**Background**

A company that runs after-school robot clubs for children from eight needs a first-level kit. It is a wheeled robot of building blocks that makes up into a small tank, with a lookout head and a barrel. Clubs renew their contracts yearly and press for a lower price each time, and lost pieces must be cheap to replace. Volume is 20,000 kits a year.

**Goals**

- A child builds it and takes it apart by hand.
- It drives at 0.3 m/s or more on a level floor with fresh cells, turns on the spot and crosses 2 mm mat edges.
- It tells dark floor from bright at both front corners, and notices an obstacle up to 1 m ahead.
- The barrel lifts by hand through at least 45 degrees.
- One set of ordinary replaceable cells lasts a 90-minute lesson.

**Constraints**

- Pieces join the clubs' existing blocks: 3.8 mm holes on a 6.4 mm grid, 6.4 mm thick, 4.4 mm from last hole to edge. Shafts are hexagons of 3.2 mm across flats.
- The supply is 9 V nominal, as the clubs' other motors need.
- With the barrel at rest it fits a storage tray of 320 x 180 x 160 mm. Mass with cells is at most 850 g.
- A wheel held fast must not overheat anything.
- Use is indoors and dry. EN 71-1 and EN IEC 62115 apply, so cells are reached only with a tool, and any screw for that stays captive.
- Factory cost is to be 30 dollars a kit without cells, tooling spread over three years.
- The maker is a moulder of plastics and rubber with a small assembly line. Its largest press closes with 80 tonnes, and it has no two-shot moulding.

The designer's answer:

## What the floor asks of the wheels

I size for the full 850 g, which is 8.3 N. Two moments are hard on the drive.

- **A 2 mm edge.** With wheels of 21.3 mm radius and all the weight on one pair, each wheel needs 8.3 x 21.3 x 0.42 / 2 = 37 N mm.
- **A turn on the spot.** The front wheels must slide sideways. With half the weight on them and hard plastic at a friction of 0.3 to 0.4, a 102 mm wheelbase and a 116 mm rear track, each rear wheel needs 24 to 31 N mm.

## Two driven wheels, two that slide

The rear wheels drive and have rubber tyres. The front ones are idle, hard toothed wheels. Rubber in front, at a friction of 0.8, would double the turning torque to 63 N mm, twice what the motors give continuously. A rubber belt round all the wheels would scrub in the same way. An idle guide wheel on each side fills the gap between the axles for the tank's look. Its radius is 17.8 mm on the same axle height, so with its play it stays about 3 mm off the floor and clears the mat edge.

## A hull of blocks, not a tray

One moulded hull would have fewer joints. At about 214 x 126 mm it presents 270 cm² to the press, roughly 108 tonnes at 0.4 t/cm², and a child could build nothing else from it. So the hull is made of perforated ABS blocks. The largest, 11 by 17 holes, measures 111 x 73 mm and needs about 32 tonnes.

Two nose rails and a belly plate form the keel. Four single-row spines carry the shelves, which slide on from the sides, and the decks close the top. Blocks have a 1.2 mm rim, a 1.6 mm web and a ring round each hole. They part in the middle of their thickness and need no slides. Most kinds are used two or more times, which spreads the tooling and keeps spares cheap.

## A peg that forgives the pitch

A block pegged on edge into another sits 4.4 + 3.2 = 7.6 mm away. A 1.2 mm flange between two faces gives the same step, so both kinds of joint keep level.

Each peg on a block's edge is 3.1 mm long and split by a 0.9 mm slot. Its 3.87 mm bead grips the 3.8 mm hole. The root is snug at 3.82 mm only on two lands, 1.5 mm wide, that stand across the row. Along the row it is cut back to 3.5 mm, which leaves 0.15 mm each way for shrinkage. A full round root would have no room for any pitch error in a long row. I expect a grip of about 4 N a peg, still to be tested.

Where a joint must not fall out, acetal pins with barbs snap through the block. ABS would not bear the bending of such short prongs.

## Gear motors behind the walls

A 130-size brushed motor for 9 V turns at 12,500 rpm. Three spur stages of module 0.5 give (42 x 44 x 48) / (10 x 12 x 12) = 61.6, so the wheel turns at 203 rpm and the robot would run at 0.45 m/s unloaded.

| | Needed at a wheel | Available |
|---|---|---|
| Turning on the spot | 24 to 31 N mm | 31 N mm continuous |
| 2 mm edge, briefly | 37 N mm | 110 N mm at the current limit |

At the continuous torque the motor gives 0.7 of its 3.6 mN m stall torque and slows by 19 %, to 0.36 m/s.

Two stages would save a gear. Each would need a wheel of some 78 teeth, 19.5 mm in pitch radius. With a 2.2 mm case wall that reaches lower than the 21.3 mm axle height. With three stages the case is 30 mm high and clears the floor by 6.3 mm.

Acetal and PA6 gears alternate, so unlike plastics run on each other. The clusters turn on hardened 2 mm needle rollers. The motors lie across the hull, and their tubes end 3.6 mm apart.

A short acetal hexagon shaft snaps into the output gear and the rim, and runs in the wall block's plain hole. The front wheels sit on longer shafts through two legs. With all the weight on that axle, bending at the outer leg is 4.2 N x 11.8 mm / 3.6 mm³ = 14 MPa. Sliding sideways in a turn adds 0.4 x 4.2 N x 21.3 mm / 3.6 mm³ = 10 MPa. The sum of 24 MPa is well within acetal's yield of some 65 MPa. Silicone bushes grip the shafts and keep the wheels on.

## Six cells in three equal pods

Nine volts takes six alkaline cells. Turning all the time draws 2 x 0.19 A for the motors and 0.15 A for the electronics, 0.53 A in all. AA cells give about 1 Ah at that rate, nearly two hours; AAA cells would fall short of the lesson.

One box for six cells would save lids and plugs. Two-cell pods win because one pair of moulds serves three times, and pods fit where there is room: one on each shelf and one under the belly, 18 mm above the floor. A hook and one captive M2 screw hold each lid, so the cells are reached only with a screwdriver and the screw stays in the lid, to be tested to EN IEC 62115.

## Eyes, leads and stopping

A floor sensor hangs at each front corner and looks down from 11.3 mm with an infrared lamp and a phototransistor. The head carries a 40 kHz ultrasonic pair at 126 mm, about 30 mm above the resting muzzle.

Motors have two wires; the head and floor sensors have three. The leads of the motors and floor sensors run under the deck and up the far side to keyed plugs in the controller's lid. Crimped sleeves behind the outlets of the pods, motors and head take a pull. Pods have latching plugs that fit no other port.

Each motor has its own bridge, chopped at 0.51 A. The controller cuts a stalled motor, and a thermal protector in the motor backs it up. The rocker stops the drives even with USB plugged in, since USB never reaches the motors.

## Building and mending

The factory screws together the motors, pods, sensors, head and controller. The child joins the rails and belly plate, hangs the third pod, adds the nose and sensors, then pushes on the two finished sides. Decks, barrel, turret, head, controller and side pods follow from above, and the leads are plugged in last. Cells are changed from above, and from below for the belly pod.

Tyres are pressed in natural rubber and stretched on their rims, as there is no two-shot moulding.

## Check against the brief

| Target | Verdict |
|---|---|
| Built and taken apart by hand | Pegs need no tool; the pull on pegs and barbed pins is to be tested with children |
| Existing blocks and shafts | Sizes met: 3.8 mm holes on 6.4 mm, 6.4 mm thick, 4.4 mm to the edge, shafts 3.2 mm across flats; grip in the clubs' blocks to be tested |
| 0.3 m/s | Met, 0.36 m/s at continuous torque |
| Turn on the spot | Torque suffices for short turns, 31 of 110 N mm at 850 g; turning all the time has no margin at a friction of 0.4. Motor heat and tyre grip to be tested, and smoother front wheels fitted if either fails |
| 2 mm edges | Torque and the 3 mm clearance suffice; tyre grip to be tested |
| Floor and obstacle sensing | Obstacles: missed with the barrel raised, see below; otherwise to be tested |
| Barrel, 45 degrees | Met, 61.5 |
| 9 V | Met, 6 x 1.5 V in series |
| 90 minutes | To be tested |
| Tray | Met: about 282 mm over the lead bends, 161 and 141 mm, in 320 x 180 x 160 mm |
| 850 g | Estimated at 740 g; to be weighed |
| Held wheel, toy standards | To be tested |
| 80 tonne press | Met, about 32 |
| 30 dollars | Not costed; pieces, assembly and tooling over 60,000 kits must be priced before release. Served by repeated blocks, slide-free block moulds, one pod used three times and brushed motors without encoders |

These weak spots stay open. The model still lacks the changes I name, which must be made before release:

- **Nose.** Three pegs a rail hold about 4 x (4.4 + 17.2 + 30) = 206 N mm. Lifting the whole robot by its bumper asks 4.2 x 98 = 412, so the nose comes off. A bumper strip's two pegs hold 2 x 4 = 8 N, less than the 8.3 N that hangs from them. Either way the child drops the robot, so the joints from the bumper through the rails and belly plate to the spines must carry that weight and moment with a margin and still yield to a child's pull, to be tested.
- **Upper barrel stop.** The barrel meets the bridge 20 mm from its pivot, and the muzzle is 144 mm from the pivot. Little more than 1 N at the muzzle pushes the bridge off its two pegs. The bridge, the blocks that carry it and the barrel's angle mounts need barbed acetal joints instead, sized for a child's push.
- **Muzzle.** It leads the nose by 18 mm, so a wall meets it first. I expect the barrel's strips to yield near 17 N at the muzzle, still to be tested. A child lying on the floor can meet it with the face, so it must end in a blunt, soft cap, to be tested to EN 71-1; the tray has the length to spare.
- **Raised barrel.** It stands 207 mm high, right in front of the range finder, which must be given a clear view past it.
- **Floor sensors.** They stand 0.8 mm ahead of the bumper strips and take the first knock from a low, flat obstacle. One hole further back they would hit the sloping blocks behind them, so the strips must be made 2 mm thicker, to stand 1.2 mm ahead.

design.py (build123d, millimetres) builds the pieces and their assembly, and ends with product, the parts list, where each made piece names the folder of its shop programs. Its other words: bodies: what moves as one, the first standing still; joins: how the copies of a body hold; joints: a tree, each at 0 in the pose drawn; stops: copies that meet at the end of a range; couples: gears, screws, belts and cables; rolls: how it runs on the floor; cables: drawn only; order: each copy with the way it comes from, and how far; show: about six seconds of the product at work; along: threaded on before the wire is fixed; yearly: how many are made in a year; spec: the ratings, loads, sizes and flows of such a product; drives: what moves each axis. Part 1 of 3:

FILE: design.py
"""Block-built tank robot: perforated blocks with split pegs, two gear motors, three sensors, three battery pods and a controller."""

import math
from functools import cache

from build123d import *


# The block system
PITCH = 6.4
THICK = 6.4
EDGE = 4.4  # from the last hole to the edge
STEP = EDGE + THICK / 2  # from a block's last hole to the middle of the block that it is pegged into
HOLE, RING = 3.8, 5.8
BIG_HOLE, BIG_RING = 5.4, 7.4
RIM = 1.2
WEB = 1.6
GATE_POST = 2.0  # stands in one pocket, under the sprue
PEG_L, PEG_TIP_R, PEG_BEAD_W, PEG_ROOT_L, SLOT = 3.1, 0.7, 0.4, 0.5, 0.9
PEG, PEG_WAIST, PEG_ROOT = HOLE + 0.07, 3.5, HOLE + 0.02  # a peg's bead grips, its waist lets the halves spring, its snug root holds it square
PEG_LAND = 1.5  # the root is a diamond pin: snug only on two lands of this width, and cut back to the waist toward the other pegs
SHANK_D, SHANK_SLOT, SHANK_SLOT_L = HOLE - 0.05, 1.2, 5  # of the pins that snap through a block
BARB_D, BARB_W, BARB_L, BARB_RAMP, BARB_TIP_D = 4.4, 2.6, 1.2, 0.25, 3.5
DRAFT, PILOT_DRAFT = 1, 0.6
KNEE = 0.8 * PITCH  # from the knee of a 135 degree block to the first hole of each arm
SLANT = math.sin(math.radians(45))
FRAME_W, FRAME_T, FRAME_RECESS = 12.7, 3.4, 0.3
FLANGE_D, FLANGE_T = 5.8, 1.2  # adaptor
CONNECTOR_BODY = 4.2
MOUNT_T, MOUNT_FOOT, MOUNT_H = 3.2, 19.1, 20
MOUNT_HOLE = EDGE + PITCH
SHAFT_AF, SOCKET_AF, MOUNT_AF = 3.2, 3.26, 3.13  # hexagon shafts slide into hubs; the angle mounts grip them
SHAFT_D = HOLE - 0.25  # over their rounded corners, on which they run in a block's hole
LONG_SHAFT, SHORT_SHAFT = 44, 22.4  # the lengths of their hexagons
LIP_D, LIP_L, LIP_POCKET = 2.9, 1, 3.7  # at the floor of a driven hub's socket
PRONG_L, PRONG_W, PRONG_TIP_D, PRONG_SLOT, PRONG_SLOT_L = 2.6, 2.2, 2.6, 0.9, 5.5  # the short shaft's ends, which snap behind the lips
SPACER_D, SPACER_BORE, SPACER_L, LONG_SPACER_L = 6.4, 4.0, 3.1, 6.2
BUSH_D, BUSH_L, BUSH_AF = 8, 6.4, 2.8
HALF_BUSH_L = 2.8
PLAY = 0.1

# Wheels
WHEEL_R = 21.3
GEAR_TEETH, GEAR_W, GEAR_WEB, GEAR_WEB_R, GEAR_TOOTH_R = 30, 8, 2.6, 18, 15.2
GEAR_HUB_D, GEAR_HUB_OUT, GEAR_RING_W = 7.4, 3.4, 5.6
GEAR_HUB_IN = 5.4  # stands the teeth off the hull
GUIDE_R, GUIDE_W, GUIDE_HOLES_R, GUIDE_GROOVE_R = 17.8, 6.2, 1.5 * PITCH, 8.4
PIN_HEAD_D, PIN_HEAD_T, PIN_D, PIN_L = 8, 1.4, 4.4, 5
TYRE_W, TYRE_WALL, TYRE_SHOULDER, TYRE_GRIP, LUG_H, LUGS = 14.6, 2.2, 3, 0.2, 0.6, 20
TYRE_KEYS, TYRE_KEY_W = 6, 2.4  # bridges in the tyre's groove that lie in gaps of the rim's bead
RIM_R, RIM_WALL, RIM_HUB_R, SPOKES, SPOKE_W, SPOKE_T, RIM_DISH = 13, 2.4, 3.4, 12, 1.2, 3, 2.4
RIM_SEAT_W, RIM_BEAD, RIM_BEAD_W = 6, 0.8, 2.4

# Cases
WALL, FLOOR = 2.2, 2.0
SKIRT, TONGUE, LAP = 1.15, 0.95, 1.2  # the lapped seam
SCREW_D, SCREW_HEAD_D, SCREW_HEAD_H, SHORT_SCREW, LONG_SCREW = 2.2, 4.2, 1.8, 6.5, 9.5
PILOT, CLEARANCE, COUNTERBORE, BOSS_D, WIDE_BOSS_D = 1.8, 2.4, 4.6, 4.6, 6.6
BOARD_T = 1.6
LEAD_HOLE, LEAD_PITCH, CORE_D = 0.8, 2, 0.85
STOP_D, STOP_L, WIRE_D, HEAD_STOP_D, BUNDLE_D = 2.8, 2, 1.3, 4.2, 2.3  # sleeves crimped on the leads behind their outlets

# Gear motor: z runs outward from the case's seam, x from the output to the motor
MODULE, PRESSURE_ANGLE, SHIFT, BACKLASH = 0.5, 20, 0.3, 0.1
MOTOR_TEETH, PINION_TEETH, FIRST_TEETH, SECOND_TEETH, OUTPUT_TEETH = 10, 12, 42, 44, 48
SECOND_X = MODULE * (OUTPUT_TEETH + PINION_TEETH) / 2
FIRST_X = SECOND_X + MODULE * (SECOND_TEETH + PINION_TEETH) / 2
MOTOR_X = FIRST_X + MODULE * (FIRST_TEETH + MOTOR_TEETH) / 2
PINION_Z, FIRST_Z, SECOND_Z, OUTPUT_Z = (-0.4, 3.6), (0.9, 3.4), (-2.1, 0.4), (-5.7, -2.7)  # the faces of each wheel
OVERHANG = 0.3  # of a pinion past the wheel that it drives
END_PLAY = 0.15
GEAR_PIN_D, GEAR_PIN_L, GEAR_PIN_Z, GEAR_BORE = 2, 13.8, -9, 2.15  # DIN 5402 needle roller
GEAR_PIN_ROOM = 0.25  # over the longest pin, in the cover's blind bore
OUTPUT_COLLAR_D, OUTPUT_JOURNAL_D, OUTPUT_BOSS_D, OUTPUT_TAIL_L, OUTPUT_SOCKET = 6.8, 5.8, 9.6, 2.6, 7
GEARBOX_W, GEARBOX_L, GEARBOX_R, COVER_H, CASE_H, TUBE_H = 30, 67.6, 4.2, 6, 10, 35
GEARBOX_CENTRE = ((GEARBOX_L - GEARBOX_W) / 2, 0)
GEARBOX_SCREWS = [(GEARBOX_CENTRE[0] + s * (GEARBOX_L / 2 - GEARBOX_R), t * (GEARBOX_W / 2 - GEARBOX_R)) for s in (-1, 1) for t in (-1, 1)]
GEARBOX_SEAT = 3.8
MOTOR_D, MOTOR_FLATS, MOTOR_L, MOTOR_CAP, MOTOR_TABS, MOTOR_TAB_Y = 20.1, 15.1, 25, 5, 3, 6.6  # 130-size can motor
MOTOR_SHAFT_D, MOTOR_SHAFT_L, MOTOR_BOSS_D, MOTOR_BOSS_H, MOTOR_TAIL_D, MOTOR_TAIL_H, MOTOR_OVERALL = 2, 9.4, 6.15, 1.7, 10, 2.3, 38
MOTOR_Z, MOTOR_ROOM, MOTOR_SLACK, MOTOR_WIRE_Y, MOTOR_SLOT = -4.8, 0.9, 0.3, 5, 1.8  # the tube's draft takes up the room at the can's rear edge
MOTOR_SEAT_D, SHAFT_RELIEF_D, SHAFT_RELIEF = 6.4, 3.2, 0.4  # neither end of the rotor touches the case
MOTOR_RIB, MOTOR_RIB_Z, MOTOR_RIB_L, MOTOR_CRUSH, BUTTRESS_W, BUTTRESS_L = 0.8, 5, 6, 0.1, 2.4, 2.8
MOTOR_TAG_Z = FLOOR + MOTOR_TABS / 2 - TUBE_H
RATIO = FIRST_TEETH * SECOND_TEETH * OUTPUT_TEETH / (MOTOR_TEETH * PINION_TEETH**2)
MOTOR_RPM, MOTOR_IDLE_AMPS, MOTOR_NM_PER_AMP, MOTOR_RATED, GEAR_EFFICIENCY = 12500, 0.07, 0.006, 0.0007, 0.73  # at 9 V
LIMIT_AMPS = 0.48  # the mean current while a driver chops at 0.51 A

# Floor sensor
SENSOR_W, SENSOR_R, SENSOR_H, SENSOR_SCREW_AT, SENSOR_SEAT = 30, 4, 6, 10.4, 2
SENSOR_PANEL_W, SENSOR_PANEL_H, SENSOR_PANEL_PROUD = 18.6, 4.3, 0.15
SENSOR_BOARD_W, SENSOR_BOARD_L, SENSOR_BOARD_Z = 13.8, 25.2, 1.2
SENSOR_POST_X, SENSOR_POST_Y, SENSOR_POST_D = 5.6, 12.2, 2.4
SENSOR_EYE_X, SENSOR_EYE_Y, SENSOR_WINDOW, TRIMMER_Y, TRIMMER_HOLE = 3, 0, 4.2, 5.6, 3.5
SENSOR_NOTCH_W, SENSOR_LEAD_Y, BAFFLE_T, BAFFLE_L = 5.6, 10, 1.2, 5
SENSOR_NOTCH_H = LAP + CORE_D - 0.1  # the halves pinch the cores between notch and tongue

# Head: z runs forward from the seam
HEAD_W, HEAD_H, HEAD_R, HEAD_FRONT, HEAD_BACK = 64, 30, 12, 12.5, 4
FACE_INSET, FACE_Z = 1.8, 15
EYE_X, EYE_D, EYE_RING_D, EYE_RING_H = 13, 16.3, 20.6, 0.7
NECK_W, NECK_BOTTOM, NECK_TOP, NECK_FRONT, NECK_BACK, NECK_R = 32, -23.5, -5, 12.2, 12, 2.5
FOOT_W, FOOT_T, FOOT_FRONT, FOOT_BACK = 28, 1.6, 11, 9
HEAD_PEGS_Z = 0.7  # from the seam to the middle of the four pegs
HEAD_SCREW_X, HEAD_SEAT, HEAD_LEAD_Y, HEAD_LEAD_HOLE = 25, 2, -16.5, 3
SONAR_W, SONAR_H, SONAR_R, SONAR_Z, SONAR_LEAD_Y = 56, 20, 5, 0.9, -7
TRANSDUCER_D, TRANSDUCER_H, TRANSDUCER_PINS = 16, 12, 10

# Battery pod for two IEC LR6 (AA) cells: x runs from the plain end, z up from the seam
POD_L, POD_W, POD_H, POD_WALL, POD_RECESS, POD_REVEAL = 69.5, 33.6, 17.8, 1.5, 0.4, 0.4
POD_SOCKETS, POD_SOCKET_L = [(2.6 + 3 * k) * PITCH for k in range(3)], THICK / 2
POD_SCREW_X, POD_BOSS_Z, POD_SEAT, POD_ARROW_X = 64, 4.6, 7.1, 58
POD_SCREW_D, POD_SCREW_L, POD_THREAD_L, POD_NECK_D, POD_HEAD_D, POD_HEAD_H = 2, 10, 3, 1.4, 4, 1.6  # captive M2 screw
RETAINER_D, RETAINER_BORE, RETAINER_T, INSERT_D, INSERT_L, INSERT_Z, WELL_W = 3.6, 1.36, 0.5, 3, 4, 0.6, 4  # its push-on washer and brass insert
FUSE_AT, FUSE_D, FUSE_T, FUSE_LEGS, FUSE_LEG_D = (63.7, -8.9, -2), 7.4, 3, 5.1, 0.5
OUTLET_W, OUTLET_H, OUTLET_L, OUTLET_Z, OUTLET_HOLE = 6, 5, 2, 4, 1.8
CATCH_X, CATCH_W, CATCH_T, CATCH_Z, CATCH_L, CATCH_SLIDE = 3.3, 4.4, 1.2, 6.1, 1.6, 1.5  # the lid slides forward under a ledge
CELL_D, CELL_L, CELL_TIP_D, CELL_TIP_L, CELL_Y = 14.3, 50.3, 5.1, 1.2, 7.8
PARTITION_X, PARTITION_T, PARTITION_TOP, POD_BLOCK_W = 4, 1.3, 4.2, 7
CLIP_T, CLIP_W, CLIP_GAP, CLIP_BOTTOM, BUTTON_H, SPRING_H, SPRING_PRESS = 0.3, 8, 1.36, -4, 0.7, 3.9, 0.3
CLIP_FACE = CLIP_GAP / 2 + CLIP_T
REAR_PARTITION_X = PARTITION_X + 2 * CLIP_FACE + BUTTON_H + CELL_L + SPRING_H - SPRING_PRESS

# Controller: x and y from its middle, z up from its underside
BOX_L, BOX_W, BOX_H, BOX_R, BOX_EDGE = 89, 80, 18.7, 6, 1.5
BOX_HOLES, BOX_HOLES_X, BOX_HOLES_Z = 11, -2.5, 14
BOX_NOTCH_INSET, BOX_NOTCH_W, BOX_NOTCH_H = 5.6, 4, 3.4  # one each side of a front corner
BOX_SCREWS = [(x, y) for x in (-32, 28) for y in (-33.4, 33.4)]
BOX_PROPS, BOX_PROP_D = [(-35, 0), (28, 4)], 3  # under the board, where plugs and buttons press
BOX_SEAT, MAIN_Z, MAIN_L, MAIN_W = 5.7, 8.4, 84, 75
HEADER, HEADER_PIN, HEADER_OUT, HEADER_TAIL, HEADER_HOLE, STRIP_H = 2.54, 0.64, 6, 3, 1, 8.5  # 2.54 mm pin headers and socket strips
PIN_GRIP = HEADER_PIN - 0.02
FIELD, MOTOR_PORT, STRIP = (3, 5), (2, 1), (1, 5)  # pins along a plug, and across
FIELD_X, FIELD_Y, MOTOR_PORT_X, MOTOR_PORT_Y = -20.6, 25.9, (-6, 3.6), 28.8  # the far side's ports mirror the near side's
PIN_FIELDS = {"near": Location((FIELD_X, -FIELD_Y), -90), "middle": Location((-29, 0), 180), "far": Location((FIELD_X, FIELD_Y), 90)}
MOTOR_PORTS = [Location((x, s * MOTOR_PORT_Y)) for s in (-1, 1) for x in MOTOR_PORT_X]
SOCKET_STRIPS = {"serial": Location((16, 7)), "bus": Location((16, -10)), "program": Location((-36, -23))}
PLUG_L, PLUG_KEY, WINDOW_ROOM = 14, 0.8, 0.6  # a plug's rib fits only the longer end of its window
BUTTONS, BUTTON_HOLE = [(38.5, 14.5), (38.5, 26.5)], 4.4
ROCKER_AT = (34.5, -21)
ROCKER_L, ROCKER_W, ROCKER_RIM, ROCKER_CUT_L, ROCKER_CUT_W, ROCKER_DEPTH, ROCKER_TILT, ROCKER_TAB_L, ROCKER_TAB_X = 15, 10.5, 1.5, 13.5, 8.5, 10.5, 11, 6, 5
ROCKER_PADS_X = 24
TACT_W, TACT_BODY, TACT_H, TACT_BUTTON, TACT_TRAVEL = 6, 3.5, 9.5, 3.5, 0.25
USB_W, USB_H, USB_Z = 11.5, 9, MAIN_Z + BOARD_T + 1.3  # window for a USB micro-B plug, 10.6 x 8.5 at most
USB_Y, USB_EDGE, USB_NOTCH_W = -8, 41.4, 9  # the board's edge is set back for the socket's flared mouth
POWER_X, POWER_Y, POWER_STEP, POWER_PITCH = 34.2, 15.6, 10.6, 3  # a latching socket for each pod, under the board's rear edge
POWER_SOCKETS = [Location((POWER_X, POWER_Y + k * POWER_STEP)) for k in (-1, 0, 1)]
POWER_L, POWER_W, POWER_H, POWER_MOUTH, POWER_DEPTH, POWER_PLUG_W, POWER_NOSE_H = 9.9, 9.65, 4.4, 8.9, 7, 6.85, 2.8
LATCH_AT, LATCH_H, LATCH_T, LATCH_W, POWER_NOTCH_W, POWER_NOTCH_L = 2.4, 0.7, 0.8, 3, 32, 6.5

# Where the blocks stand; x = 0 is the rails' first hole
NEAR, FAR = SIDES = (-1, 1)
RAIL_Y = 5 * PITCH
RAIL_Z = WHEEL_R + 3 * PITCH - STEP  # top row
NOSE_Z = RAIL_Z + STEP
SHELF_Z = NOSE_Z + STEP
DECK_Z = SHELF_Z + STEP
TURRET_Z = DECK_Z + STEP
SHELF_TOP, DECK_TOP = SHELF_Z + THICK / 2, DECK_Z + THICK / 2
SPINE_Y = 4 * PITCH
SHELF_Y = [SPINE_Y + STEP + k * PITCH for k in range(5)]  # its rows, from the inside out
INNER_LEG_Y, WALL_Y, LEG_Y, POD_Y = SHELF_Y[1:]
FRONT_AXLE_X, GUIDE_X, REAR_AXLE_X = 12 * PITCH, 19 * PITCH, 28 * PITCH
FENDER_KNEE_X, TURRET_KNEE_X = 10 * PITCH - KNEE, 14 * PITCH + KNEE
SLANT_ARM = KNEE + 4 * PITCH
PIVOT_X, PIVOT_Z, PIVOT_MOUNT_Y = 18 * PITCH, DECK_TOP + MOUNT_HOLE, 1.5 * PITCH
BARREL_RISE, BARREL_LIFT = 10.3, 61.5
CAP_Z = DECK_TOP + EDGE + 4 * PITCH + STEP
TAIL_X, TAIL_Z = 34 * PITCH, SHELF_TOP + CONNECTOR_BODY + EDGE
SENSOR_X, SENSOR_Y, SENSOR_Z = PITCH, RAIL_Y + STEP + 4 * PITCH, RAIL_Z - PITCH - THICK / 2 - SENSOR_H
HEAD_X, HEAD_Z = 22 * PITCH + HEAD_PEGS_Z, CAP_Z + THICK / 2 + FLANGE_T + FOOT_T - NECK_BOTTOM
BOX_X, BOX_Z = 199, DECK_TOP + FLANGE_T
BOX_FEET = [(x * PITCH, s * 3 * PITCH) for x in (26, 31) for s in SIDES]
POD_X, POD_Z = 12 * PITCH - POD_SOCKETS[0], SHELF_TOP + FLANGE_T + POD_H / 2
BELLY_POD_X, BELLY_POD_Z = 15 * PITCH + POD_SOCKETS[2], NOSE_Z - THICK / 2 - FLANGE_T - POD_H / 2
GEARBOX_Y = WALL_Y - THICK / 2 - COVER_H
WALL_FACE, LEG_FACE = WALL_Y + THICK / 2, LEG_Y + THICK / 2
GEAR_Y = LEG_FACE + 2 * PLAY + LONG_SPACER_L + GEAR_HUB_IN
FRONT_SHAFT_Y = 58
TYRE_Y = 57.8
RIM_HUB_Z = WALL_FACE + 2 * PLAY + SPACER_L - TYRE_Y
REAR_SHAFT_Y = GEARBOX_Y + COVER_H - OUTPUT_SOCKET + PLAY + SHORT_SHAFT / 2
RIM_LIP_Z = REAR_SHAFT_Y + SHORT_SHAFT / 2 + PLAY - TYRE_Y

BASED = (Align.CENTER, Align.CENTER, Align.MIN)
HUNG = (Align.CENTER, Align.CENTER, Align.MAX)
TAPER = math.tan(math.radians(DRAFT))


# Shared features

@cache
def peg(upright=False, diamond=True):
    """A split peg along +z with a bead behind its round tip, its root sunk into what carries it. Its lands lie at the ends of its slot, across its row."""
    bead, waist = PEG_L - PEG_TIP_R - PEG_BEAD_W, PEG_ROOT if upright else PEG_WAIST
    with BuildPart() as part:
        with BuildSketch(Plane.XZ) as section:
            Polygon((0, -0.3), (PEG_ROOT / 2, -0.3), (PEG_ROOT / 2, PEG_ROOT_L), (waist / 2, PEG_ROOT_L + 0.2), (waist / 2, bead - 0.3), (PEG / 2, bead),
                    (PEG / 2, PEG_L), (0, PEG_L), align=None)
            fillet(section.vertices().group_by(Axis.Y)[-1].sort_by(Axis.X)[-1], PEG_TIP_R)
        revolve(axis=Axis.Z)
        if diamond:
            with BuildSketch(Plane.XY.offset(PEG_L if upright else PEG_L / 2)):
                Circle(PEG)
                Circle(PEG_WAIST / 2, mode=Mode.SUBTRACT)
                Rectangle(3 * PEG, PEG_LAND, rotation=90 if upright else 0, mode=Mode.SUBTRACT)
            extrude(amount=-2 * PEG_L, mode=Mode.SUBTRACT)
        with Locations((0, 0, PLAY)):
            Box(2 * PEG, SLOT, PEG_L, align=BASED, mode=Mode.SUBTRACT)
    return part.part


def upright_peg(diamond=True):
    """A peg that leaves its mould endwise, and so has no waist. A land runs up the back of each half; the slot, along x, points to the middle of its group."""
    return peg(upright=True, diamond=diamond)


@cache
def barbed(grip):
    """A split shank along +z, whose two barbs snap out behind a hole of that length."""
    tip = grip + BARB_L
    with BuildPart() as part:
        with BuildSketch(Plane.XZ):
            Polygon((0, -0.3), (SHANK_D / 2, -0.3), (SHANK_D / 2, grip), (BARB_D / 2, grip + BARB_RAMP), (BARB_D / 2, grip + BARB_RAMP + 0.15),
                    (BARB_TIP_D / 2, tip), (0, tip), align=None)
        revolve(axis=Axis.Z)
        with Locations((0, 0, grip)):  # flats let the closed barbs through the hole
            with GridLocations(BARB_W + BARB_D, 1, 2, 1):
                Box(BARB_D, BARB_D, BARB_L, align=BASED, mode=Mode.SUBTRACT)
        with Locations((0, 0, max(tip - SHANK_SLOT_L, 0))):
            Box(BARB_D, SHANK_SLOT, tip, align=BASED, mode=Mode.SUBTRACT)
    return part.part


def on_edge(x, y, heading):
    """Where a peg stands on a block's edge, its slot through the block's thickness."""
    return Location((x, y), heading) * Location((0, 0, 0), (0, 90, 0))


def slab(length, width, corner, z0, z1, inset=0, centre=(0, 0), edge=0):
    """A rounded box that has its full size at z0 and is drafted up to z1."""
    with BuildPart() as part:
        with BuildSketch(Plane.XY.offset(z0)):
            with Locations(centre):
                RectangleRounded(length - 2 * inset, width - 2 * inset, max(corner - inset, 0.6))
        extrude(amount=z1 - z0, taper=DRAFT)
        if edge:
            fillet(part.edges().group_by(Axis.Z)[-1], edge)
    return part.part


def post(diameter, root, tip):
    """A drafted boss on the z axis, of that diameter at its tip."""
    with BuildPart() as part:
        with BuildSketch(Plane.XZ):
            Polygon((0, root), (diameter / 2 + abs(tip - root) * TAPER, root), (diameter / 2, tip), (0, tip), align=None)
        revolve(axis=Axis.Z)
    return part.part


def bore(diameter, z0, z1):
    """A plain round core pin on the z axis."""
    with BuildPart() as part:
        with Locations((0, 0, (z0 + z1) / 2)):
            Cylinder(diameter / 2, abs(z1 - z0))
    return part.part


def pilot(mouth, floor):
    """The drafted hole in which a screw cuts its thread."""
    with BuildPart() as part:
        with BuildSketch(Plane.XZ):
            Polygon((0, mouth), (PILOT / 2, mouth), (PILOT / 2 - abs(floor - mouth) * math.tan(math.radians(PILOT_DRAFT)), floor), (0, floor), align=None)
        revolve(axis=Axis.Z)
    return part.part


def screw_seat(seat, outside, inside):
    """The counterbore and clearance hole of a case screw, from the outside down."""
    with BuildPart() as part:
        add(post(COUNTERBORE, outside + 1, seat))
        add(bore(CLEARANCE, inside, seat))
    return part.part


def seam(outline, outer, inner):
    """The band between two insets of a case's outline."""
    with BuildSketch() as band:
        add(outline(outer))
        add(outline(inner), mode=Mode.SUBTRACT)
    return band.sketch


def rounded(length, width, corner, centre=(0, 0)):
    def outline(inset):
        with BuildSketch() as plan:
            with Locations(centre):
                RectangleRounded(length - 2 * inset, width - 2 * inset, max(corner - inset, 0.6))
        return plan.sketch
    return outline


def hexagon(flats):
    with BuildSketch() as plan:
        RegularPolygon(flats / 2, 6, major_radius=False)
    return plan.sketch


# Blocks: the first hole lies at the origin, the parting on z = 0

def block(outline, holes, pegs, big=(), gate=None):
    small = [h for h in holes if h not in big]
    with BuildPart() as part:
        with BuildSketch() as plan:
            Polygon(*outline, align=None)
        extrude(amount=THICK / 2, taper=DRAFT)
        mirror(about=Plane.XY)
        with BuildSketch() as pockets:
            add(plan.sketch)
            offset(amount=-RIM, kind=Kind.INTERSECTION)
            for places, diameter in ((small, RING), (big, BIG_RING), ([gate] if gate else [], GATE_POST)):
                if places:
                    with Locations(*places):
                        Circle(diameter / 2, mode=Mode.SUBTRACT)
        extrude([Pos(Z=z) * face for z in (WEB / 2, -WEB / 2 - THICK) for face in pockets.faces()], THICK, dir=(0, 0, 1), mode=Mode.SUBTRACT)
        for places, diameter in ((small, HOLE), (big, BIG_HOLE)):
            if places:
                with Locations(*places):
                    Hole(diameter / 2)
        with Locations(*[on_edge(*p) for p in pegs]):
            add(peg())
    return part.part


def plate_gate(rows, columns):
    return ((columns // 2 - 0.5) * PITCH, (rows // 2 - 0.5) * PITCH)


def plate(rows, columns, big=()):
    """A rectangular block. The edges by the first hole have pegs at that hole and every second one, the other two edges between them."""
    right, top = (columns - 1) * PITCH + EDGE, (rows - 1) * PITCH + EDGE
    pegs = [(i * PITCH, top, 90) if i % 2 else (i * PITCH, -EDGE, -90) for i in range(columns)]
    pegs += [(right, j * PITCH, 0) if j % 2 else (-EDGE, j * PITCH, 180) for j in range(rows)]
    holes = [(i * PITCH, j * PITCH) for i in range(columns) for j in range(rows)]
    return block([(-EDGE, -EDGE), (right, -EDGE), (right, top), (-EDGE, top)], holes, pegs,
                 [(i * PITCH, j * PITCH) for i, j in big], plate_gate(rows, columns) if rows > 1 else None)


@cache
def make_block_1x5():
    return plate(1, 5)


def make_block_1x11():
    return plate(1, 11, big=[(5, 0)])


@cache
def make_block_3x5():
    return plate(3, 5, big=[(2, 2)])


def make_block_3x11():
    return plate(3, 11)


def make_block_3x21():
    return plate(3, 21, big=[(10, 2)])


def make_block_5x5():
    return plate(5, 5)


def make_block_5x11():
    return plate(5, 11, big=[(5, 0)])


def make_block_5x23():
    return plate(5, 23, big=[(5, 0), (17, 0)])


def make_block_11x17():
    return plate(11, 17)


def make_block_135():
    """Seven holes along +x and five on the slant, the knee at the origin."""
    def slanted(along, inward):
        return ((inward - along) * SLANT, (inward + along) * SLANT)
    long_arm, short_arm = [KNEE + k * PITCH for k in range(7)], [KNEE + k * PITCH for k in range(5)]
    end, tip, mitre = long_arm[-1] + EDGE, short_arm[-1] + EDGE, EDGE * math.tan(math.radians(22.5))
    outline = [(-mitre, -EDGE), (end, -EDGE), (end, EDGE), (mitre, EDGE), slanted(tip, EDGE), slanted(tip, -EDGE)]
    pegs = [(a, EDGE, 90) if k % 2 else (a, -EDGE, -90) for k, a in enumerate(long_arm)]
    pegs += [(*slanted(a, EDGE), 45) if k % 2 else (*slanted(a, -EDGE), 225) for k, a in enumerate(short_arm)]
    pegs += [(end, 0, 0), (*slanted(tip, 0), 135)]
    holes = [(a, 0) for a in long_arm] + [slanted(a, 0) for a in short_arm]
    return block(outline, holes, pegs, big=[(long_arm[3], 0), slanted(short_arm[2], 0)], gate=(0, 0))


def make_block_90():
    """Eleven holes along -x and four more down -y, the corner hole at the origin."""
    end, foot = -10 * PITCH - EDGE, -4 * PITCH - EDGE
    outline = [(EDGE, EDGE), (end, EDGE), (end, -EDGE), (-EDGE, -EDGE), (-EDGE, foot), (EDGE, foot)]
    pegs = [(-k * PITCH, EDGE, 90) for k in range(0, 11, 2)] + [(-k * PITCH, -EDGE, -90) for k in range(3, 11, 2)]
    pegs += [(EDGE, -k * PITCH, 0) for k in (1, 3)] + [(-EDGE, -4 * PITCH, 180), (0, foot, -90)]
    holes = [(-k * PITCH, 0) for k in range(11)] + [(0, -k * PITCH) for k in range(1, 5)]
    return block(outline, holes, pegs, big=[(-5 * PITCH, 0)])


TRIANGLE_GATE = (0, 2 * SLANT * PITCH)


def make_block_triangle():
    """Ten holes on a grid turned by 45 degrees, the middle of the lowest row at the origin."""
    rise = SLANT * PITCH
    apex = 3 * rise + EDGE / SLANT
    half, land = apex + EDGE - RIM, -EDGE + RIM
    outline = [(-half, -EDGE), (half, -EDGE), (half, land), (0, apex), (-half, land)]
    holes = [((i - j) * rise, (3 - i - j) * rise) for i in range(4) for j in range(4 - i)]
    pegs = [(k * 2 * PITCH, -EDGE, -90) for k in (-1, 0, 1)]
    pegs += [(k * rise + EDGE * SLANT, (3 - k) * rise + EDGE * SLANT, 45) for k in (0, 2, 4)]
    pegs += [(-k * rise - EDGE * SLANT, (3 - k) * rise + EDGE * SLANT, 135) for k in (1, 3)]
    return block(outline, holes, pegs, gate=TRIANGLE_GATE)


def frame(holes):
    """A flat strip with one row of holes, the first at the origin."""
    length, centre = (holes - 1) * PITCH + 2 * EDGE, ((holes - 1) * PITCH / 2, 0)
    places = [(k * PITCH, 0) for k in range(holes)]
    with BuildPart() as part:
        add(slab(length, FRAME_W, 1, 0, FRAME_T / 2, centre=centre, edge=0.4))
        with BuildSketch(Plane.XY.offset(FRAME_T / 2)):
            with Locations(centre):
                Rectangle(length - 2 * RIM, FRAME_W - 2.6 * RIM)
            with Locations(*places):
                Circle(RING / 2, mode=Mode.SUBTRACT)
        extrude(amount=-FRAME_RECESS, mode=Mode.SUBTRACT)
        mirror(about=Plane.XY)
        with Locations(*places):
            Hole(HOLE / 2)
    return part.part


def make_frame_5():
    return frame(5)


def make_frame_11():
    return frame(11)


def make_frame_21():
    return frame(21)


def mount_socket(length=MOUNT_T):
    """The twelve-point hole that grips a shaft, from the upright's inner face outward."""
    with BuildPart() as part:
        with BuildSketch(Plane.YZ.offset(MOUNT_T)):
            with Locations((MOUNT_HOLE, 0)):
                add(hexagon(MOUNT_AF))
                add(hexagon(MOUNT_AF), rotation=30)
        extrude(amount=-length)
    return part.part


def make_mount():
    """An angle with two pegs under its foot (+x) and a shaft hole in its upright (+y)."""
    with BuildPart() as part:
        with BuildSketch():
            Polygon((0, 0), (MOUNT_FOOT, 0), (MOUNT_FOOT, MOUNT_T), (MOUNT_T, MOUNT_T), (MOUNT_T, MOUNT_H), (0, MOUNT_H), align=None)
        extrude(amount=EDGE, taper=DRAFT / 2)
        mirror(about=Plane.XY)
        add(mount_socket(), mode=Mode.SUBTRACT)
        with Locations(*[on_edge(k * PITCH, 0, -90) for k in (0.5, 2.5)]):
            add(peg())
    return part.part


def make_adaptor():
    """Joins two holes face to face"""
    with BuildPart() as part:
        Cylinder(FLANGE_D / 2, FLANGE_T)
        with Locations(Location((0, 0, FLANGE_T / 2)), Location((0, 0, -FLANGE_T / 2), (180, 0, 0))):
            add(peg())
    return part.part


def make_pod_pin():
    """Hangs a pod under a block: the short shank snaps into the pod, the long one through the block"""
    with BuildPart() as part:
        Cylinder(FLANGE_D / 2, FLANGE_T)
        for place, grip in ((Location((0, 0, FLANGE_T / 2)), POD_SOCKET_L), (Location((0, 0, -FLANGE_T / 2), (180, 0, 0)), THICK)):
            with Locations(place):
                add(barbed(grip))
    return part.part


def make_connector():
    """A socket for a peg below z = 0 and a barbed shank above."""
    with BuildPart() as part:
        add(post(FLANGE_D - 0.1, 0, -CONNECTOR_BODY))
        add(barbed(THICK))
        add(bore(HOLE, -CONNECTOR_BODY, PEG_L + PLAY - CONNECTOR_BODY), mode=Mode.SUBTRACT)
    return part.part


def make_long_shaft():
    """A hexagon shaft along x, two corners on the parting."""
    with BuildPart() as part:
        with BuildSketch(Plane.YZ):
            add(hexagon(SHAFT_AF))
        extrude(amount=LONG_SHAFT / 2, both=True)
        with BuildSketch() as section:
            Rectangle(LONG_SHAFT, SHAFT_D / 2, align=(Align.CENTER, Align.MIN))
            chamfer(section.vertices().group_by(Axis.Y)[-1], 0.5)
        revolve(axis=Axis.X, mode=Mode.INTERSECT)
    return part.part


def make_short_shaft():
    """The hexagon drives; two barbed prongs at each end keep it in its hub, and let go at a firm pull."""
    r, neck_r, shoulder = SHAFT_D / 2, (LIP_D - PLAY) / 2, SHORT_SHAFT / 2
    barb, end = shoulder + PLAY + LIP_L, shoulder + PRONG_L
    with BuildPart() as part:
        with BuildSketch(Plane.YZ):
            add(hexagon(SHAFT_AF))
        extrude(amount=end)
        with BuildSketch():
            Polygon((0, 0), (end, 0), (end, PRONG_TIP_D / 2), (end - 0.9, r), (barb + r - neck_r, r), (barb, neck_r), (shoulder, neck_r),
                    (shoulder, neck_r + 0.15), (shoulder - 0.2, r), (0, r), align=None)
        revolve(axis=Axis.X, mode=Mode.INTERSECT)
        with Locations(*[(end, 0, s * (PRONG_W + SHAFT_AF) / 2) for s in SIDES]):  # flats let the closed prongs through the lip
            Box(2 * PRONG_L, SHAFT_D, SHAFT_AF, mode=Mode.SUBTRACT)
        with Locations((end, 0)):
            Box(2 * PRONG_SLOT_L, PRONG_SLOT, SHAFT_D, mode=Mode.SUBTRACT)
        mirror(about=Plane.YZ)
    return part.part


def lip_pocket(lip, end):
    """The drafted room for a shaft's barbs, from the back of a lip to the end of the hub."""
    return post(LIP_POCKET, end, lip)


def spacer(length):
    with BuildPart() as part:
        add(post(SPACER_D, 0, length / 2))
        add(post(SPACER_D, 0, -length / 2))
        Hole(SPACER_BORE / 2)
    return part.part


def make_spacer():
    return spacer(SPACER_L)


def make_long_spacer():
    return spacer(LONG_SPACER_L)


def bush(length):
    with BuildPart() as part:
        Cylinder(BUSH_D / 2, length)
        fillet(part.edges().filter_by(GeomType.CIRCLE), 0.6)
        extrude(hexagon(BUSH_AF), length, both=True, mode=Mode.SUBTRACT)
    return part.part


def make_red_bush():
    return bush(BUSH_L)


def make_half_bush():
    return bush(HALF_BUSH_L)


# Wheels: z runs outward along the axle

def make_gear_wheel():
    with BuildPart() as tooth:
        with BuildSketch():
            Polygon((GEAR_TOOTH_R, -0.9), (GEAR_WEB_R, -1.2), (WHEEL_R + 0.2, -0.55), (WHEEL_R + 0.2, 0.55), (GEAR_WEB_R, 1.2), (GEAR_TOOTH_R, 0.9), align=None)
        extrude(amount=GEAR_W / 2, taper=DRAFT)
        mirror(about=Plane.XY)
        with BuildSketch(Plane.XZ) as crown:
            with Locations((GEAR_TOOTH_R + 1, 0)):
                Rectangle(WHEEL_R - GEAR_TOOTH_R - 1, GEAR_W - 0.1, align=(Align.MIN, Align.CENTER))
            fillet(crown.vertices().group_by(Axis.X)[-1], 3)
            fillet(crown.vertices().group_by(Axis.X)[0], 1.2)
        extrude(amount=2, both=True, mode=Mode.INTERSECT)
    round_holes = PolarLocations(PITCH, 3, 60).locations + PolarLocations(2 * PITCH, 3, 90).locations
    shaft_holes = PolarLocations(2 * PITCH, 3, 30).locations
    with BuildPart() as part:
        Cylinder(GEAR_WEB_R + 0.2, GEAR_WEB)
        with PolarLocations(0, GEAR_TEETH, -90):
            add(tooth.part)
        for end in (-GEAR_HUB_IN, GEAR_HUB_OUT):
            add(post(GEAR_HUB_D, 0, end))
        with Locations(*round_holes, *shaft_holes):
            Cylinder(RING / 2, GEAR_RING_W)
        with Locations(*round_holes):
            Hole(HOLE / 2)
        with BuildSketch():
            with Locations(Location(), *shaft_holes):
                add(hexagon(SOCKET_AF))
            with Locations(*shaft_holes):
                add(hexagon(SOCKET_AF), rotation=30)
        extrude(amount=GEAR_W, both=True, mode=Mode.SUBTRACT)
    return part.part


def make_guide_wheel():
    """A disc with a skirt, open toward the wall; the pin's head lies flush in its face."""
    with BuildPart() as part:
        add(post(2 * GUIDE_R, 0, GUIDE_W))
        fillet(part.edges().group_by(Axis.Z)[-1], 0.5)
        add(post(2 * (GUIDE_R - FLOOR), 0, GUIDE_W - FLOOR), mode=Mode.SUBTRACT)
        add(post(PIN_HEAD_D + 2.4, GUIDE_W - 1, GUIDE_W - PIN_HEAD_T - FLOOR))
        add(post(PIN_HEAD_D, GUIDE_W - 1, 0))
        add(bore(PIN_HEAD_D + 0.4, PIN_L - 3 * PLAY, GUIDE_W), mode=Mode.SUBTRACT)
        Hole(PIN_D / 2 + PLAY)
        with BuildSketch(Plane.XY.offset(GUIDE_W)):
            Circle(GUIDE_GROOVE_R + 0.25)
            Circle(GUIDE_GROOVE_R - 0.25, mode=Mode.SUBTRACT)
        extrude(amount=-0.2, mode=Mode.SUBTRACT)
        with PolarLocations(GUIDE_HOLES_R, 4, 45):
            Hole(HOLE / 2)
    return part.part


def make_wheel_pin():
    """Head below z = 0, then the journal, then a barbed shank"""
    with BuildPart() as part:
        Cylinder(PIN_HEAD_D / 2, PIN_HEAD_T, align=HUNG)
        add(post(PIN_D - 0.1, 0, PIN_L))
        with Locations((0, 0, PIN_L)):
            add(barbed(THICK))
    return part.part


RIM_FACE = TYRE_W / 2 - 0.2
RIM_HUB_TOP = RIM_FACE - 0.4 - RIM_DISH


def rim_bead(grip=0):
    """The broken ridge round the rim's middle, which keeps the tyre on and drives it."""
    with BuildPart() as part:
        with BuildSketch(Plane.XZ):
            Polygon((RIM_R - RIM_BEAD, -RIM_BEAD_W / 2), (RIM_R + RIM_BEAD - grip, -RIM_BEAD_W / 4), (RIM_R + RIM_BEAD - grip, RIM_BEAD_W / 4), (RIM_R - RIM_BEAD, RIM_BEAD_W / 2), align=None)
        revolve(axis=Axis.Z)
        with PolarLocations(RIM_R, TYRE_KEYS, 180 / TYRE_KEYS):
            Box(4 * RIM_BEAD, TYRE_KEY_W, RIM_BEAD_W, mode=Mode.SUBTRACT)
    return part.part


def make_rim():
    inner, lean = RIM_R - RIM_WALL, RIM_FACE * TAPER / 2
    with BuildPart() as part:
        with BuildSketch(Plane.XZ):
            Polygon((0, RIM_HUB_Z), (RIM_HUB_R - 0.3, RIM_HUB_Z), (RIM_HUB_R, RIM_HUB_TOP - SPOKE_T), (inner, RIM_FACE - 0.4 - SPOKE_T), (inner + 0.2, -RIM_FACE),
                    (RIM_R - lean, -RIM_FACE), (RIM_R, -RIM_SEAT_W / 2), (RIM_R, RIM_SEAT_W / 2),
                    (RIM_R - lean, RIM_FACE), (inner + 0.2, RIM_FACE), (inner, RIM_FACE - 0.4), (RIM_HUB_R, RIM_HUB_TOP), (0, RIM_HUB_TOP), align=None)
        revolve(axis=Axis.Z)
        add(rim_bead())
        with BuildSketch() as windows:
            Circle(inner - 0.3)
            Circle(RIM_HUB_R + 0.6, mode=Mode.SUBTRACT)
            with PolarLocations(RIM_R / 2, SPOKES):
                Rectangle(RIM_R, SPOKE_W, mode=Mode.SUBTRACT)
            Circle(LIP_D / 2)
        extrude(windows.sketch, TYRE_W, both=True, mode=Mode.SUBTRACT)
        with BuildSketch(Plane.XY.offset(RIM_LIP_Z)):
            add(hexagon(SOCKET_AF))
        extrude(amount=-TYRE_W, mode=Mode.SUBTRACT)
        add(lip_pocket(RIM_LIP_Z + LIP_L, RIM_FACE), mode=Mode.SUBTRACT)
    return part.part


def make_tyre():
    """A U-section, open toward the hull, with staggered lugs on both shoulders."""
    half, seat, carcass = TYRE_W / 2, RIM_R - TYRE_GRIP, WHEEL_R - LUG_H
    with BuildPart() as lug:
        with BuildSketch(Plane.XZ) as section:
            Polygon((carcass - TYRE_SHOULDER, half - 0.5), (carcass - 1, half - 2.5), (carcass - 1, 1.5), (WHEEL_R, 1.5), (WHEEL_R, half + 0.2), (carcass - TYRE_SHOULDER, half + 0.2), align=None)
            fillet(section.vertices().group_by(Axis.X)[-1].sort_by(Axis.Y)[-1], TYRE_SHOULDER)
        revolve(axis=Axis.Z, revolution_arc=0.6 * 360 / LUGS)
    with BuildPart() as part:
        with BuildSketch(Plane.XZ) as section:
            with Locations((seat, 0)):
                Rectangle(carcass - seat, TYRE_W, align=(Align.MIN, Align.CENTER))
            fillet(section.vertices().group_by(Axis.X)[-1], TYRE_SHOULDER)
            with Locations((RIM_R + TYRE_WALL + 1.1, -half)):
                SlotOverall(2 * (TYRE_W - TYRE_WALL), 2.2, rotation=90, mode=Mode.SUBTRACT)
        revolve(axis=Axis.Z)
        add(rim_bead(TYRE_GRIP), mode=Mode.SUBTRACT)
        with PolarLocations(0, LUGS, -4):
            add(lug.part)
        with PolarLocations(0, LUGS, -4 + 180 / LUGS):
            add(lug.part, rotation=(180, 0, 0))
    return part.part


# Gear motor

def teeth(count, shift, phase=0):
    """An involute spur outline with a tooth on +x, turned by phase pitches."""
    pressure = math.radians(PRESSURE_ANGLE)
    pitch_r = MODULE * count / 2
    base, tip, root = pitch_r * math.cos(pressure), pitch_r + MODULE * (1 + shift), pitch_r - MODULE * (1.25 - shift)
    half = (MODULE * (math.pi / 2 + 2 * shift * math.tan(pressure)) - BACKLASH / 2) / (2 * pitch_r) + math.tan(pressure) - pressure

    def point(k, side, r):
        roll = math.acos(min(base / r, 1))
        angle = (k + phase) * 2 * math.pi / count + side * (half - math.tan(roll) + roll)
        return (r * math.cos(angle), r * math.sin(angle))

    start = max(base, root)
    edges = []
    for k in range(count):
        for side in SIDES:
            edges.append(Edge.make_three_point_arc(*(point(k, side, r) for r in (start, (start + tip) / 2, tip))))
            if root < base:
                edges.append(Edge.make_line(point(k, side, root), point(k, side, base)))
        edges += [Edge.make_line(point(k, -1, tip), point(k, 1, tip)), Edge.make_line(point(k, 1, root), point(k + 1, -1, root))]
    with BuildSketch() as outline:
        make_face(edges)
    return outline.sketch


def toothed(count, z0, z1):
    """A wheel, or a shifted pinion that turns a gap to its wheel."""
    with BuildPart() as part:
        with BuildSketch(Plane.XY.offset(z0)):
            add(teeth(count, SHIFT, 0.5) if count <= PINION_TEETH else teeth(count, -SHIFT))
        extrude(amount=z1 - z0)
    return part.part


def make_motor_pinion():
    with BuildPart() as part:
        add(toothed(MOTOR_TEETH, *PINION_Z))
        Hole(MOTOR_SHAFT_D / 2 - 0.02)
    return part.part


def cluster(count, faces, driven):
    with BuildPart() as part:
        add(toothed(count, *faces))
        add(toothed(PINION_TEETH, driven[0] - OVERHANG, faces[0]))
        Hole(GEAR_BORE / 2)
    return part.part


def make_first_cluster():
    return cluster(FIRST_TEETH, FIRST_Z, SECOND_Z)


def make_second_cluster():
    return cluster(SECOND_TEETH, SECOND_Z, OUTPUT_Z)


OUTPUT_POCKET = (COVER_H - OUTPUT_SOCKET - LIP_L, OUTPUT_Z[0] - OUTPUT_TAIL_L)


def make_output_gear():
    shoulder = COVER_H - FLOOR - END_PLAY
    with BuildPart() as part:
        add(toothed(OUTPUT_TEETH, *OUTPUT_Z))
        add(post(OUTPUT_COLLAR_D, OUTPUT_Z[1], shoulder))
        add(bore(OUTPUT_JOURNAL_D, shoulder, COVER_H - END_PLAY))
        add(bore(OUTPUT_COLLAR_D, OUTPUT_Z[0], OUTPUT_Z[0] - OUTPUT_TAIL_L))
        with BuildSketch(Plane.XY.offset(COVER_H)):
            add(hexagon(SOCKET_AF))
        extrude(amount=-OUTPUT_SOCKET, mode=Mode.SUBTRACT)
        Hole(LIP_D / 2)
        add(lip_pocket(*OUTPUT_POCKET), mode=Mode.SUBTRACT)
    return part.part


gearbox_outline = rounded(GEARBOX_L, GEARBOX_W, GEARBOX_R, GEARBOX_CENTRE)


def gearbox_skin(height, inset=0, edge=0):
    return slab(GEARBOX_L, GEARBOX_W, GEARBOX_R, 0, height, inset, GEARBOX_CENTRE, edge)


def gearbox_seam(outer, inner, gap=0):
    """The lap runs along the four sides, and leaves the corners whole for the screws."""
    with BuildSketch() as band:
        add(seam(gearbox_outline, outer, inner))
        with Locations(*GEARBOX_SCREWS):
            Rectangle(2 * (GEARBOX_R + gap), 2 * (GEARBOX_R + gap), mode=Mode.SUBTRACT)
    return band.sketch


def motor_section(grow):
    with BuildSketch() as plan:
        Circle(MOTOR_D / 2 + grow)
        Rectangle(MOTOR_FLATS + 2 * grow, 2 * MOTOR_D, mode=Mode.INTERSECT)
    return plan.sketch


def motor_tube(grow, top):
    with BuildPart() as part:
        with BuildSketch():
            with Locations((MOTOR_X, 0)):
                add(motor_section(MOTOR_ROOM / 2 + grow))
        extrude(amount=top, taper=DRAFT)
    return part.part


def round_motor(gap):
    """Four places that far off the motor's flats and arcs, each with x pointing away from it."""
    return [Location((MOTOR_X, 0), 90 * k) * Pos((MOTOR_D if k % 2 else MOTOR_FLATS) / 2 + gap, 0) for k in range(4)]


def crush_rib():
    """A knife edge along z that faces -x, with a lead-in at its mouth."""
    with BuildPart() as part:
        with BuildSketch(Plane.XY.offset(MOTOR_RIB_Z)):
            RegularPolygon(MOTOR_RIB, 4)
        extrude(amount=MOTOR_RIB_L)
        split(bisect_by=Plane((-MOTOR_RIB / 2, 0, MOTOR_RIB_Z), z_dir=(2, 0, 1)))
    return part.part


def motor_wire_slots():
    with BuildPart() as part:
        for side in SIDES:
            with Locations(Location((MOTOR_X - MOTOR_FLATS / 2 - 1, side * MOTOR_WIRE_Y, TUBE_H + 1), (180, 0, 0))):
                add(slab(4.4, MOTOR_SLOT, 0.6, 0, 6.5))
    return part.part


def make_gearbox_cover():
    """The outer half, with four pegs for the wall block."""
    ceiling = COVER_H - FLOOR
    with BuildPart() as part:
        add(gearbox_skin(COVER_H, edge=0.8))
        add(gearbox_skin(ceiling, WALL), mode=Mode.SUBTRACT)
        with Locations(*GEARBOX_SCREWS):
            add(post(WIDE_BOSS_D - 0.1, ceiling + 0.5, 0))
        extrude(gearbox_seam(SKIRT, WALL + PLAY), LAP + PLAY, mode=Mode.SUBTRACT)
        with Locations((MOTOR_X, -MOTOR_TAB_Y), (MOTOR_X, MOTOR_TAB_Y)):
            add(post(2.8, ceiling + 0.5, MOTOR_Z))  # these hold the motor down
        for x, face in ((FIRST_X, FIRST_Z[1]), (SECOND_X, SECOND_Z[1])):
            with Locations((x, 0)):
                add(post(BOSS_D - 0.2, ceiling + 0.5, face + END_PLAY))
                add(bore(GEAR_PIN_D + 0.05, 0, GEAR_PIN_Z + GEAR_PIN_L + GEAR_PIN_ROOM), mode=Mode.SUBTRACT)
        with Locations((MOTOR_X, 0)):
            add(bore(SHAFT_RELIEF_D, 0, MOTOR_Z + MOTOR_SHAFT_L + SHAFT_RELIEF), mode=Mode.SUBTRACT)
        Hole(OUTPUT_JOURNAL_D / 2 + PLAY)
        with Locations(*GEARBOX_SCREWS):
            add(screw_seat(GEARBOX_SEAT, COVER_H, 0), mode=Mode.SUBTRACT)
        with Locations((0, 0, COVER_H)):
            with PolarLocations(PITCH / SLANT, 4, 45):
                add(upright_peg())
    return part.part

def make_gearbox_case():
    """The inner half, with a tube for the motor; its z runs inward."""
    floor = CASE_H - FLOOR
    with BuildPart() as part:
        add(gearbox_skin(CASE_H, edge=0.8))
        add(motor_tube(FLOOR, TUBE_H))
        add(gearbox_skin(floor, WALL), mode=Mode.SUBTRACT)
        with Locations(*GEARBOX_SCREWS):
            add(post(BOSS_D + 0.2, floor + 0.5, 0))
        with BuildSketch(Plane.XY.offset(floor + 0.5)):  # buttresses carry the ribs up to the motor's face, next to the mesh
            with Locations(*round_motor(BUTTRESS_L / 2)):
                Rectangle(BUTTRESS_L, BUTTRESS_W)
        extrude(amount=MOTOR_RIB_Z - floor - 0.5, taper=DRAFT)
        add(motor_tube(0, TUBE_H - FLOOR), mode=Mode.SUBTRACT)
        with Locations(*round_motor(MOTOR_RIB - MOTOR_CRUSH)):  # four crush ribs grip and centre the motor's front end
            add(crush_rib())
        extrude(gearbox_seam(WALL - TONGUE, WALL, PLAY), -LAP)
        with Locations((MOTOR_X, 0)):  # a ring behind the motor's rear bearing
            add(post(MOTOR_SEAT_D, TUBE_H - 1, MOTOR_L + MOTOR_TAIL_H + MOTOR_SLACK - MOTOR_Z))
            add(bore(SHAFT_RELIEF_D, floor, MOTOR_OVERALL - MOTOR_SHAFT_L + SHAFT_RELIEF - MOTOR_Z), mode=Mode.SUBTRACT)
        for x, face in ((FIRST_X, SECOND_Z[0]), (SECOND_X, OUTPUT_Z[0])):
            with Locations((x, 0)):
                add(post(BOSS_D - 0.2, floor + 0.5, OVERHANG + END_PLAY - face))
                add(bore(GEAR_PIN_D - 0.02, 0, -GEAR_PIN_Z), mode=Mode.SUBTRACT)
        add(post(OUTPUT_BOSS_D, floor + 0.5, END_PLAY - OUTPUT_Z[0]))
        add(bore(OUTPUT_COLLAR_D + 2 * PLAY, 0, CASE_H - 1), mode=Mode.SUBTRACT)
        with Locations(*GEARBOX_SCREWS):
            add(pilot(0, floor), mode=Mode.SUBTRACT)
        add(motor_wire_slots(), mode=Mode.SUBTRACT)
    return part.part


def make_motor_can():
    with BuildPart() as part:
        extrude(motor_section(0), MOTOR_CAP - MOTOR_L)
        fillet(part.faces().sort_by(Axis.Z)[-1].edges(), 0.9)
        extrude(Pos(Z=MOTOR_CAP - MOTOR_L) * motor_section(-0.5), -MOTOR_CAP)
        Cylinder(MOTOR_BOSS_D / 2, MOTOR_BOSS_H, align=BASED)
        with Locations((0, 0, -MOTOR_L)):
            Cylinder(MOTOR_TAIL_D / 2, MOTOR_TAIL_H, align=HUNG)
        Hole(MOTOR_SHAFT_D / 2 + 0.02)
        with Locations(*[(0, s * MOTOR_TAB_Y, -MOTOR_L) for s in SIDES]):
            Box(2, 0.4, MOTOR_TABS, align=HUNG)
    return part.part


def make_motor_shaft():
    with BuildPart() as part:
        add(bore(MOTOR_SHAFT_D, MOTOR_SHAFT_L - MOTOR_OVERALL, MOTOR_SHAFT_L))
        chamfer(part.edges().group_by(Axis.Z)[-1], 0.2)
    return part.part


def make_gear_pin():
    with BuildPart() as part:
        Cylinder(GEAR_PIN_D / 2, GEAR_PIN_L, align=BASED)
        chamfer(part.edges().filter_by(GeomType.CIRCLE), 0.2)
    return part.part


def screw(length):
    r, head = SCREW_D / 2, SCREW_HEAD_D / 2
    with BuildPart() as part:
        with BuildSketch(Plane.XZ):
            Polygon((0, -length), (0.2, -length), (r, 1.76 - length), (r, 0), (head, 0), (head, 1.05), (1.4, SCREW_HEAD_H), (0, SCREW_HEAD_H), align=None)
        revolve(axis=Axis.Z)
        with BuildSketch(Plane.XY.offset(SCREW_HEAD_H)):
            Rectangle(2.2, 0.5)
            Rectangle(0.5, 2.2)
        extrude(amount=-1, mode=Mode.SUBTRACT)
    return part.part


def make_short_screw():
    return screw(SHORT_SCREW)


def make_long_screw():
    return screw(LONG_SCREW)


# Floor sensor: each half has its rim on z = 0; the lead leaves toward +y

sensor_outline = rounded(SENSOR_W, SENSOR_W, SENSOR_R)
SENSOR_SCREWS = [(s * SENSOR_SCREW_AT, t * SENSOR_SCREW_AT) for s in SIDES for t in SIDES]


def sensor_skin(height, inset=0, edge=0):
    return slab(SENSOR_W, SENSOR_W, SENSOR_R, 0, height, inset, edge=edge)


def sensor_half(board_face):
    with BuildPart() as part:
        add(sensor_skin(SENSOR_H, edge=0.8))
        add(sensor_skin(SENSOR_H - FLOOR, WALL), mode=Mode.SUBTRACT)
        with GridLocations(2 * SENSOR_POST_X, 2 * SENSOR_POST_Y, 2, 2):
            add(post(SENSOR_POST_D, SENSOR_H - 1, board_face))
        add(slab(SENSOR_PANEL_W, WALL, 0.6, 0, SENSOR_PANEL_H, centre=(0, (WALL - SENSOR_W) / 2 - SENSOR_PANEL_PROUD)))  # label panel, raised so that the mould needs no slide
    return part.part


def sensor_notch():
    return slab(SENSOR_NOTCH_W, 2 * WALL + 2, 0.6, -1, SENSOR_NOTCH_H, centre=(0, SENSOR_W / 2 - 1))


def make_sensor_top():
    with BuildPart() as part:
        add(sensor_half(SENSOR_BOARD_Z))
        with Locations(*SENSOR_SCREWS):
            add(post(WIDE_BOSS_D, SENSOR_H - 1, 0))
            add(screw_seat(SENSOR_SEAT, SENSOR_H, 0), mode=Mode.SUBTRACT)
        extrude(seam(sensor_outline, SKIRT, WALL + PLAY), LAP + PLAY, mode=Mode.SUBTRACT)
        add(sensor_notch(), mode=Mode.SUBTRACT)
        with GridLocations(1, 2 * PITCH, 1, 2):
            Hole(HOLE / 2)
        for side in SIDES:  # a round peg locates the case, a diamond one keeps it from turning
            with Locations((side * PITCH, 0, SENSOR_H)):
                add(upright_peg(diamond=side > 0))
    return part.part


def make_sensor_bottom():
    with BuildPart() as part:
        add(sensor_half(BOARD_T - SENSOR_BOARD_Z))
        with Locations(*SENSOR_SCREWS):
            add(post(BOSS_D + 0.6, SENSOR_H - 1, 0))
            add(pilot(0, SHORT_SCREW - SENSOR_SEAT + 0.55), mode=Mode.SUBTRACT)
        extrude(seam(sensor_outline, WALL - TONGUE, WALL), -LAP)
        with Locations(*[(s * SENSOR_EYE_X, SENSOR_EYE_Y) for s in SIDES]):
            Hole(SENSOR_WINDOW / 2)
        add(Pos(0, SENSOR_EYE_Y, SENSOR_H - 1) * Rot(180, 0, 0) * slab(BAFFLE_T + 0.2, BAFFLE_L, 0.6, 0, SENSOR_H - 1.6))  # shades the eye from the lamp
        with Locations((0, TRIMMER_Y)):
            Hole(TRIMMER_HOLE / 2)
    return part.part


def make_sensor_board():
    with BuildPart() as part:
        Box(SENSOR_BOARD_W, SENSOR_BOARD_L, BOARD_T, align=BASED)
    return part.part


# Head

def head_outline(inset):
    with BuildSketch() as plan:
        RectangleRounded(HEAD_W - 2 * inset, HEAD_H - 2 * inset, HEAD_R - inset)
        with Locations((0, NECK_BOTTOM / 2)):
            Rectangle(NECK_W - 2 * inset, -NECK_BOTTOM - 2 * inset)
    return plan.sketch


def neck(height, inset, top):
    with BuildPart() as part:
        with BuildSketch():
            with Locations((0, (NECK_BOTTOM + top) / 2)):
                Rectangle(NECK_W - 2 * inset, top - NECK_BOTTOM - 2 * inset)
        extrude(amount=height - inset, taper=DRAFT)
        if inset < 1:
            fillet(part.edges().group_by(Axis.Z)[-1].filter_by(Axis.Y), NECK_R)
    return part.part


def head_front_skin(inset=0):
    with BuildPart() as part:
        add(slab(HEAD_W, HEAD_H, HEAD_R, 0, HEAD_FRONT - inset, inset, edge=1.2))
        add(slab(HEAD_W, HEAD_H, HEAD_R, HEAD_FRONT - 4, FACE_Z - inset, inset + FACE_INSET, edge=1.5))
        add(neck(NECK_FRONT, inset, NECK_TOP))
    return part.part


def head_back_skin(inset=0):
    with BuildPart() as part:
        add(slab(HEAD_W, HEAD_H, HEAD_R, 0, HEAD_BACK - inset, inset, edge=2 - inset if inset < 1 else 0))
        add(neck(NECK_BACK, inset, NECK_TOP))
    return part.part


HEAD_SCREWS = [(s * HEAD_SCREW_X, 0) for s in SIDES]
EYES = [(s * EYE_X, 0) for s in SIDES]


def make_head_front():
    with BuildPart() as part:
        add(head_front_skin())
        add(head_front_skin(WALL), mode=Mode.SUBTRACT)
        with Locations(*EYES):
            add(post(EYE_RING_D, FACE_Z - 1, FACE_Z + EYE_RING_H))
        fillet(part.edges().group_by(Axis.Z)[-1], 0.4)
        with Locations(*EYES):
            Hole(EYE_D / 2)
        with Locations(*HEAD_SCREWS):
            add(post(BOSS_D - 0.2, FACE_Z - 1, SONAR_Z + BOARD_T))
            add(pilot(SONAR_Z + BOARD_T, FACE_Z - WALL), mode=Mode.SUBTRACT)
        extrude(seam(head_outline, SKIRT, WALL + PLAY), LAP + PLAY, mode=Mode.SUBTRACT)
    return part.part


def make_head_back():
    """Its z runs rearward. A foot with four pegs reaches under the front half."""
    sole = NECK_BOTTOM - FOOT_T
    with BuildPart() as part:
        add(head_back_skin())
        add(head_back_skin(WALL), mode=Mode.SUBTRACT)
        with Locations(*HEAD_SCREWS):
            add(post(WIDE_BOSS_D, HEAD_BACK - 1, -SONAR_Z))
            add(screw_seat(HEAD_SEAT, HEAD_BACK, -SONAR_Z), mode=Mode.SUBTRACT)
        extrude(seam(head_outline, WALL - TONGUE, WALL), -LAP)
        with BuildSketch(Plane.YZ):
            Polygon((sole, -FOOT_FRONT), (NECK_BOTTOM - 0.35, -FOOT_FRONT), (NECK_BOTTOM - 0.15, 0), (NECK_BOTTOM + 0.5, 0), (NECK_BOTTOM + 0.5, FOOT_BACK), (sole, FOOT_BACK), align=None)
        extrude(amount=FOOT_W / 2, both=True)
        with Locations(Location((0, sole - FLANGE_T, -HEAD_PEGS_Z), (90, 0, 0))):
            with PolarLocations(PITCH / SLANT, 4, 45):
                Cylinder(FLANGE_D / 2, FLANGE_T, align=HUNG)
                add(upright_peg())
        with Locations((0, HEAD_LEAD_Y, NECK_BACK)):
            Hole(HEAD_LEAD_HOLE / 2, WALL + 1)
    return part.part


TRANSDUCER_HOLES = [(x + s * TRANSDUCER_PINS / 2, y) for x, y in EYES for s in SIDES]


def make_sonar_board():
    with BuildPart() as part:
        with BuildSketch():
            RectangleRounded(SONAR_W, SONAR_H, SONAR_R)
            with Locations(*HEAD_SCREWS):
                Circle(CLEARANCE / 2, mode=Mode.SUBTRACT)
            with Locations(*TRANSDUCER_HOLES):
                Circle(LEAD_HOLE / 2, mode=Mode.SUBTRACT)
        extrude(amount=BOARD_T)
    return part.part


def make_transducer():
    with BuildPart() as part:
        Cylinder(TRANSDUCER_D / 2, TRANSDUCER_H, align=BASED)
        chamfer(part.edges().group_by(Axis.Z)[-1], 0.3)
        with GridLocations(TRANSDUCER_PINS, 1, 2, 1):
            Cylinder(0.35, BOARD_T + 1, align=HUNG)
    return part.part
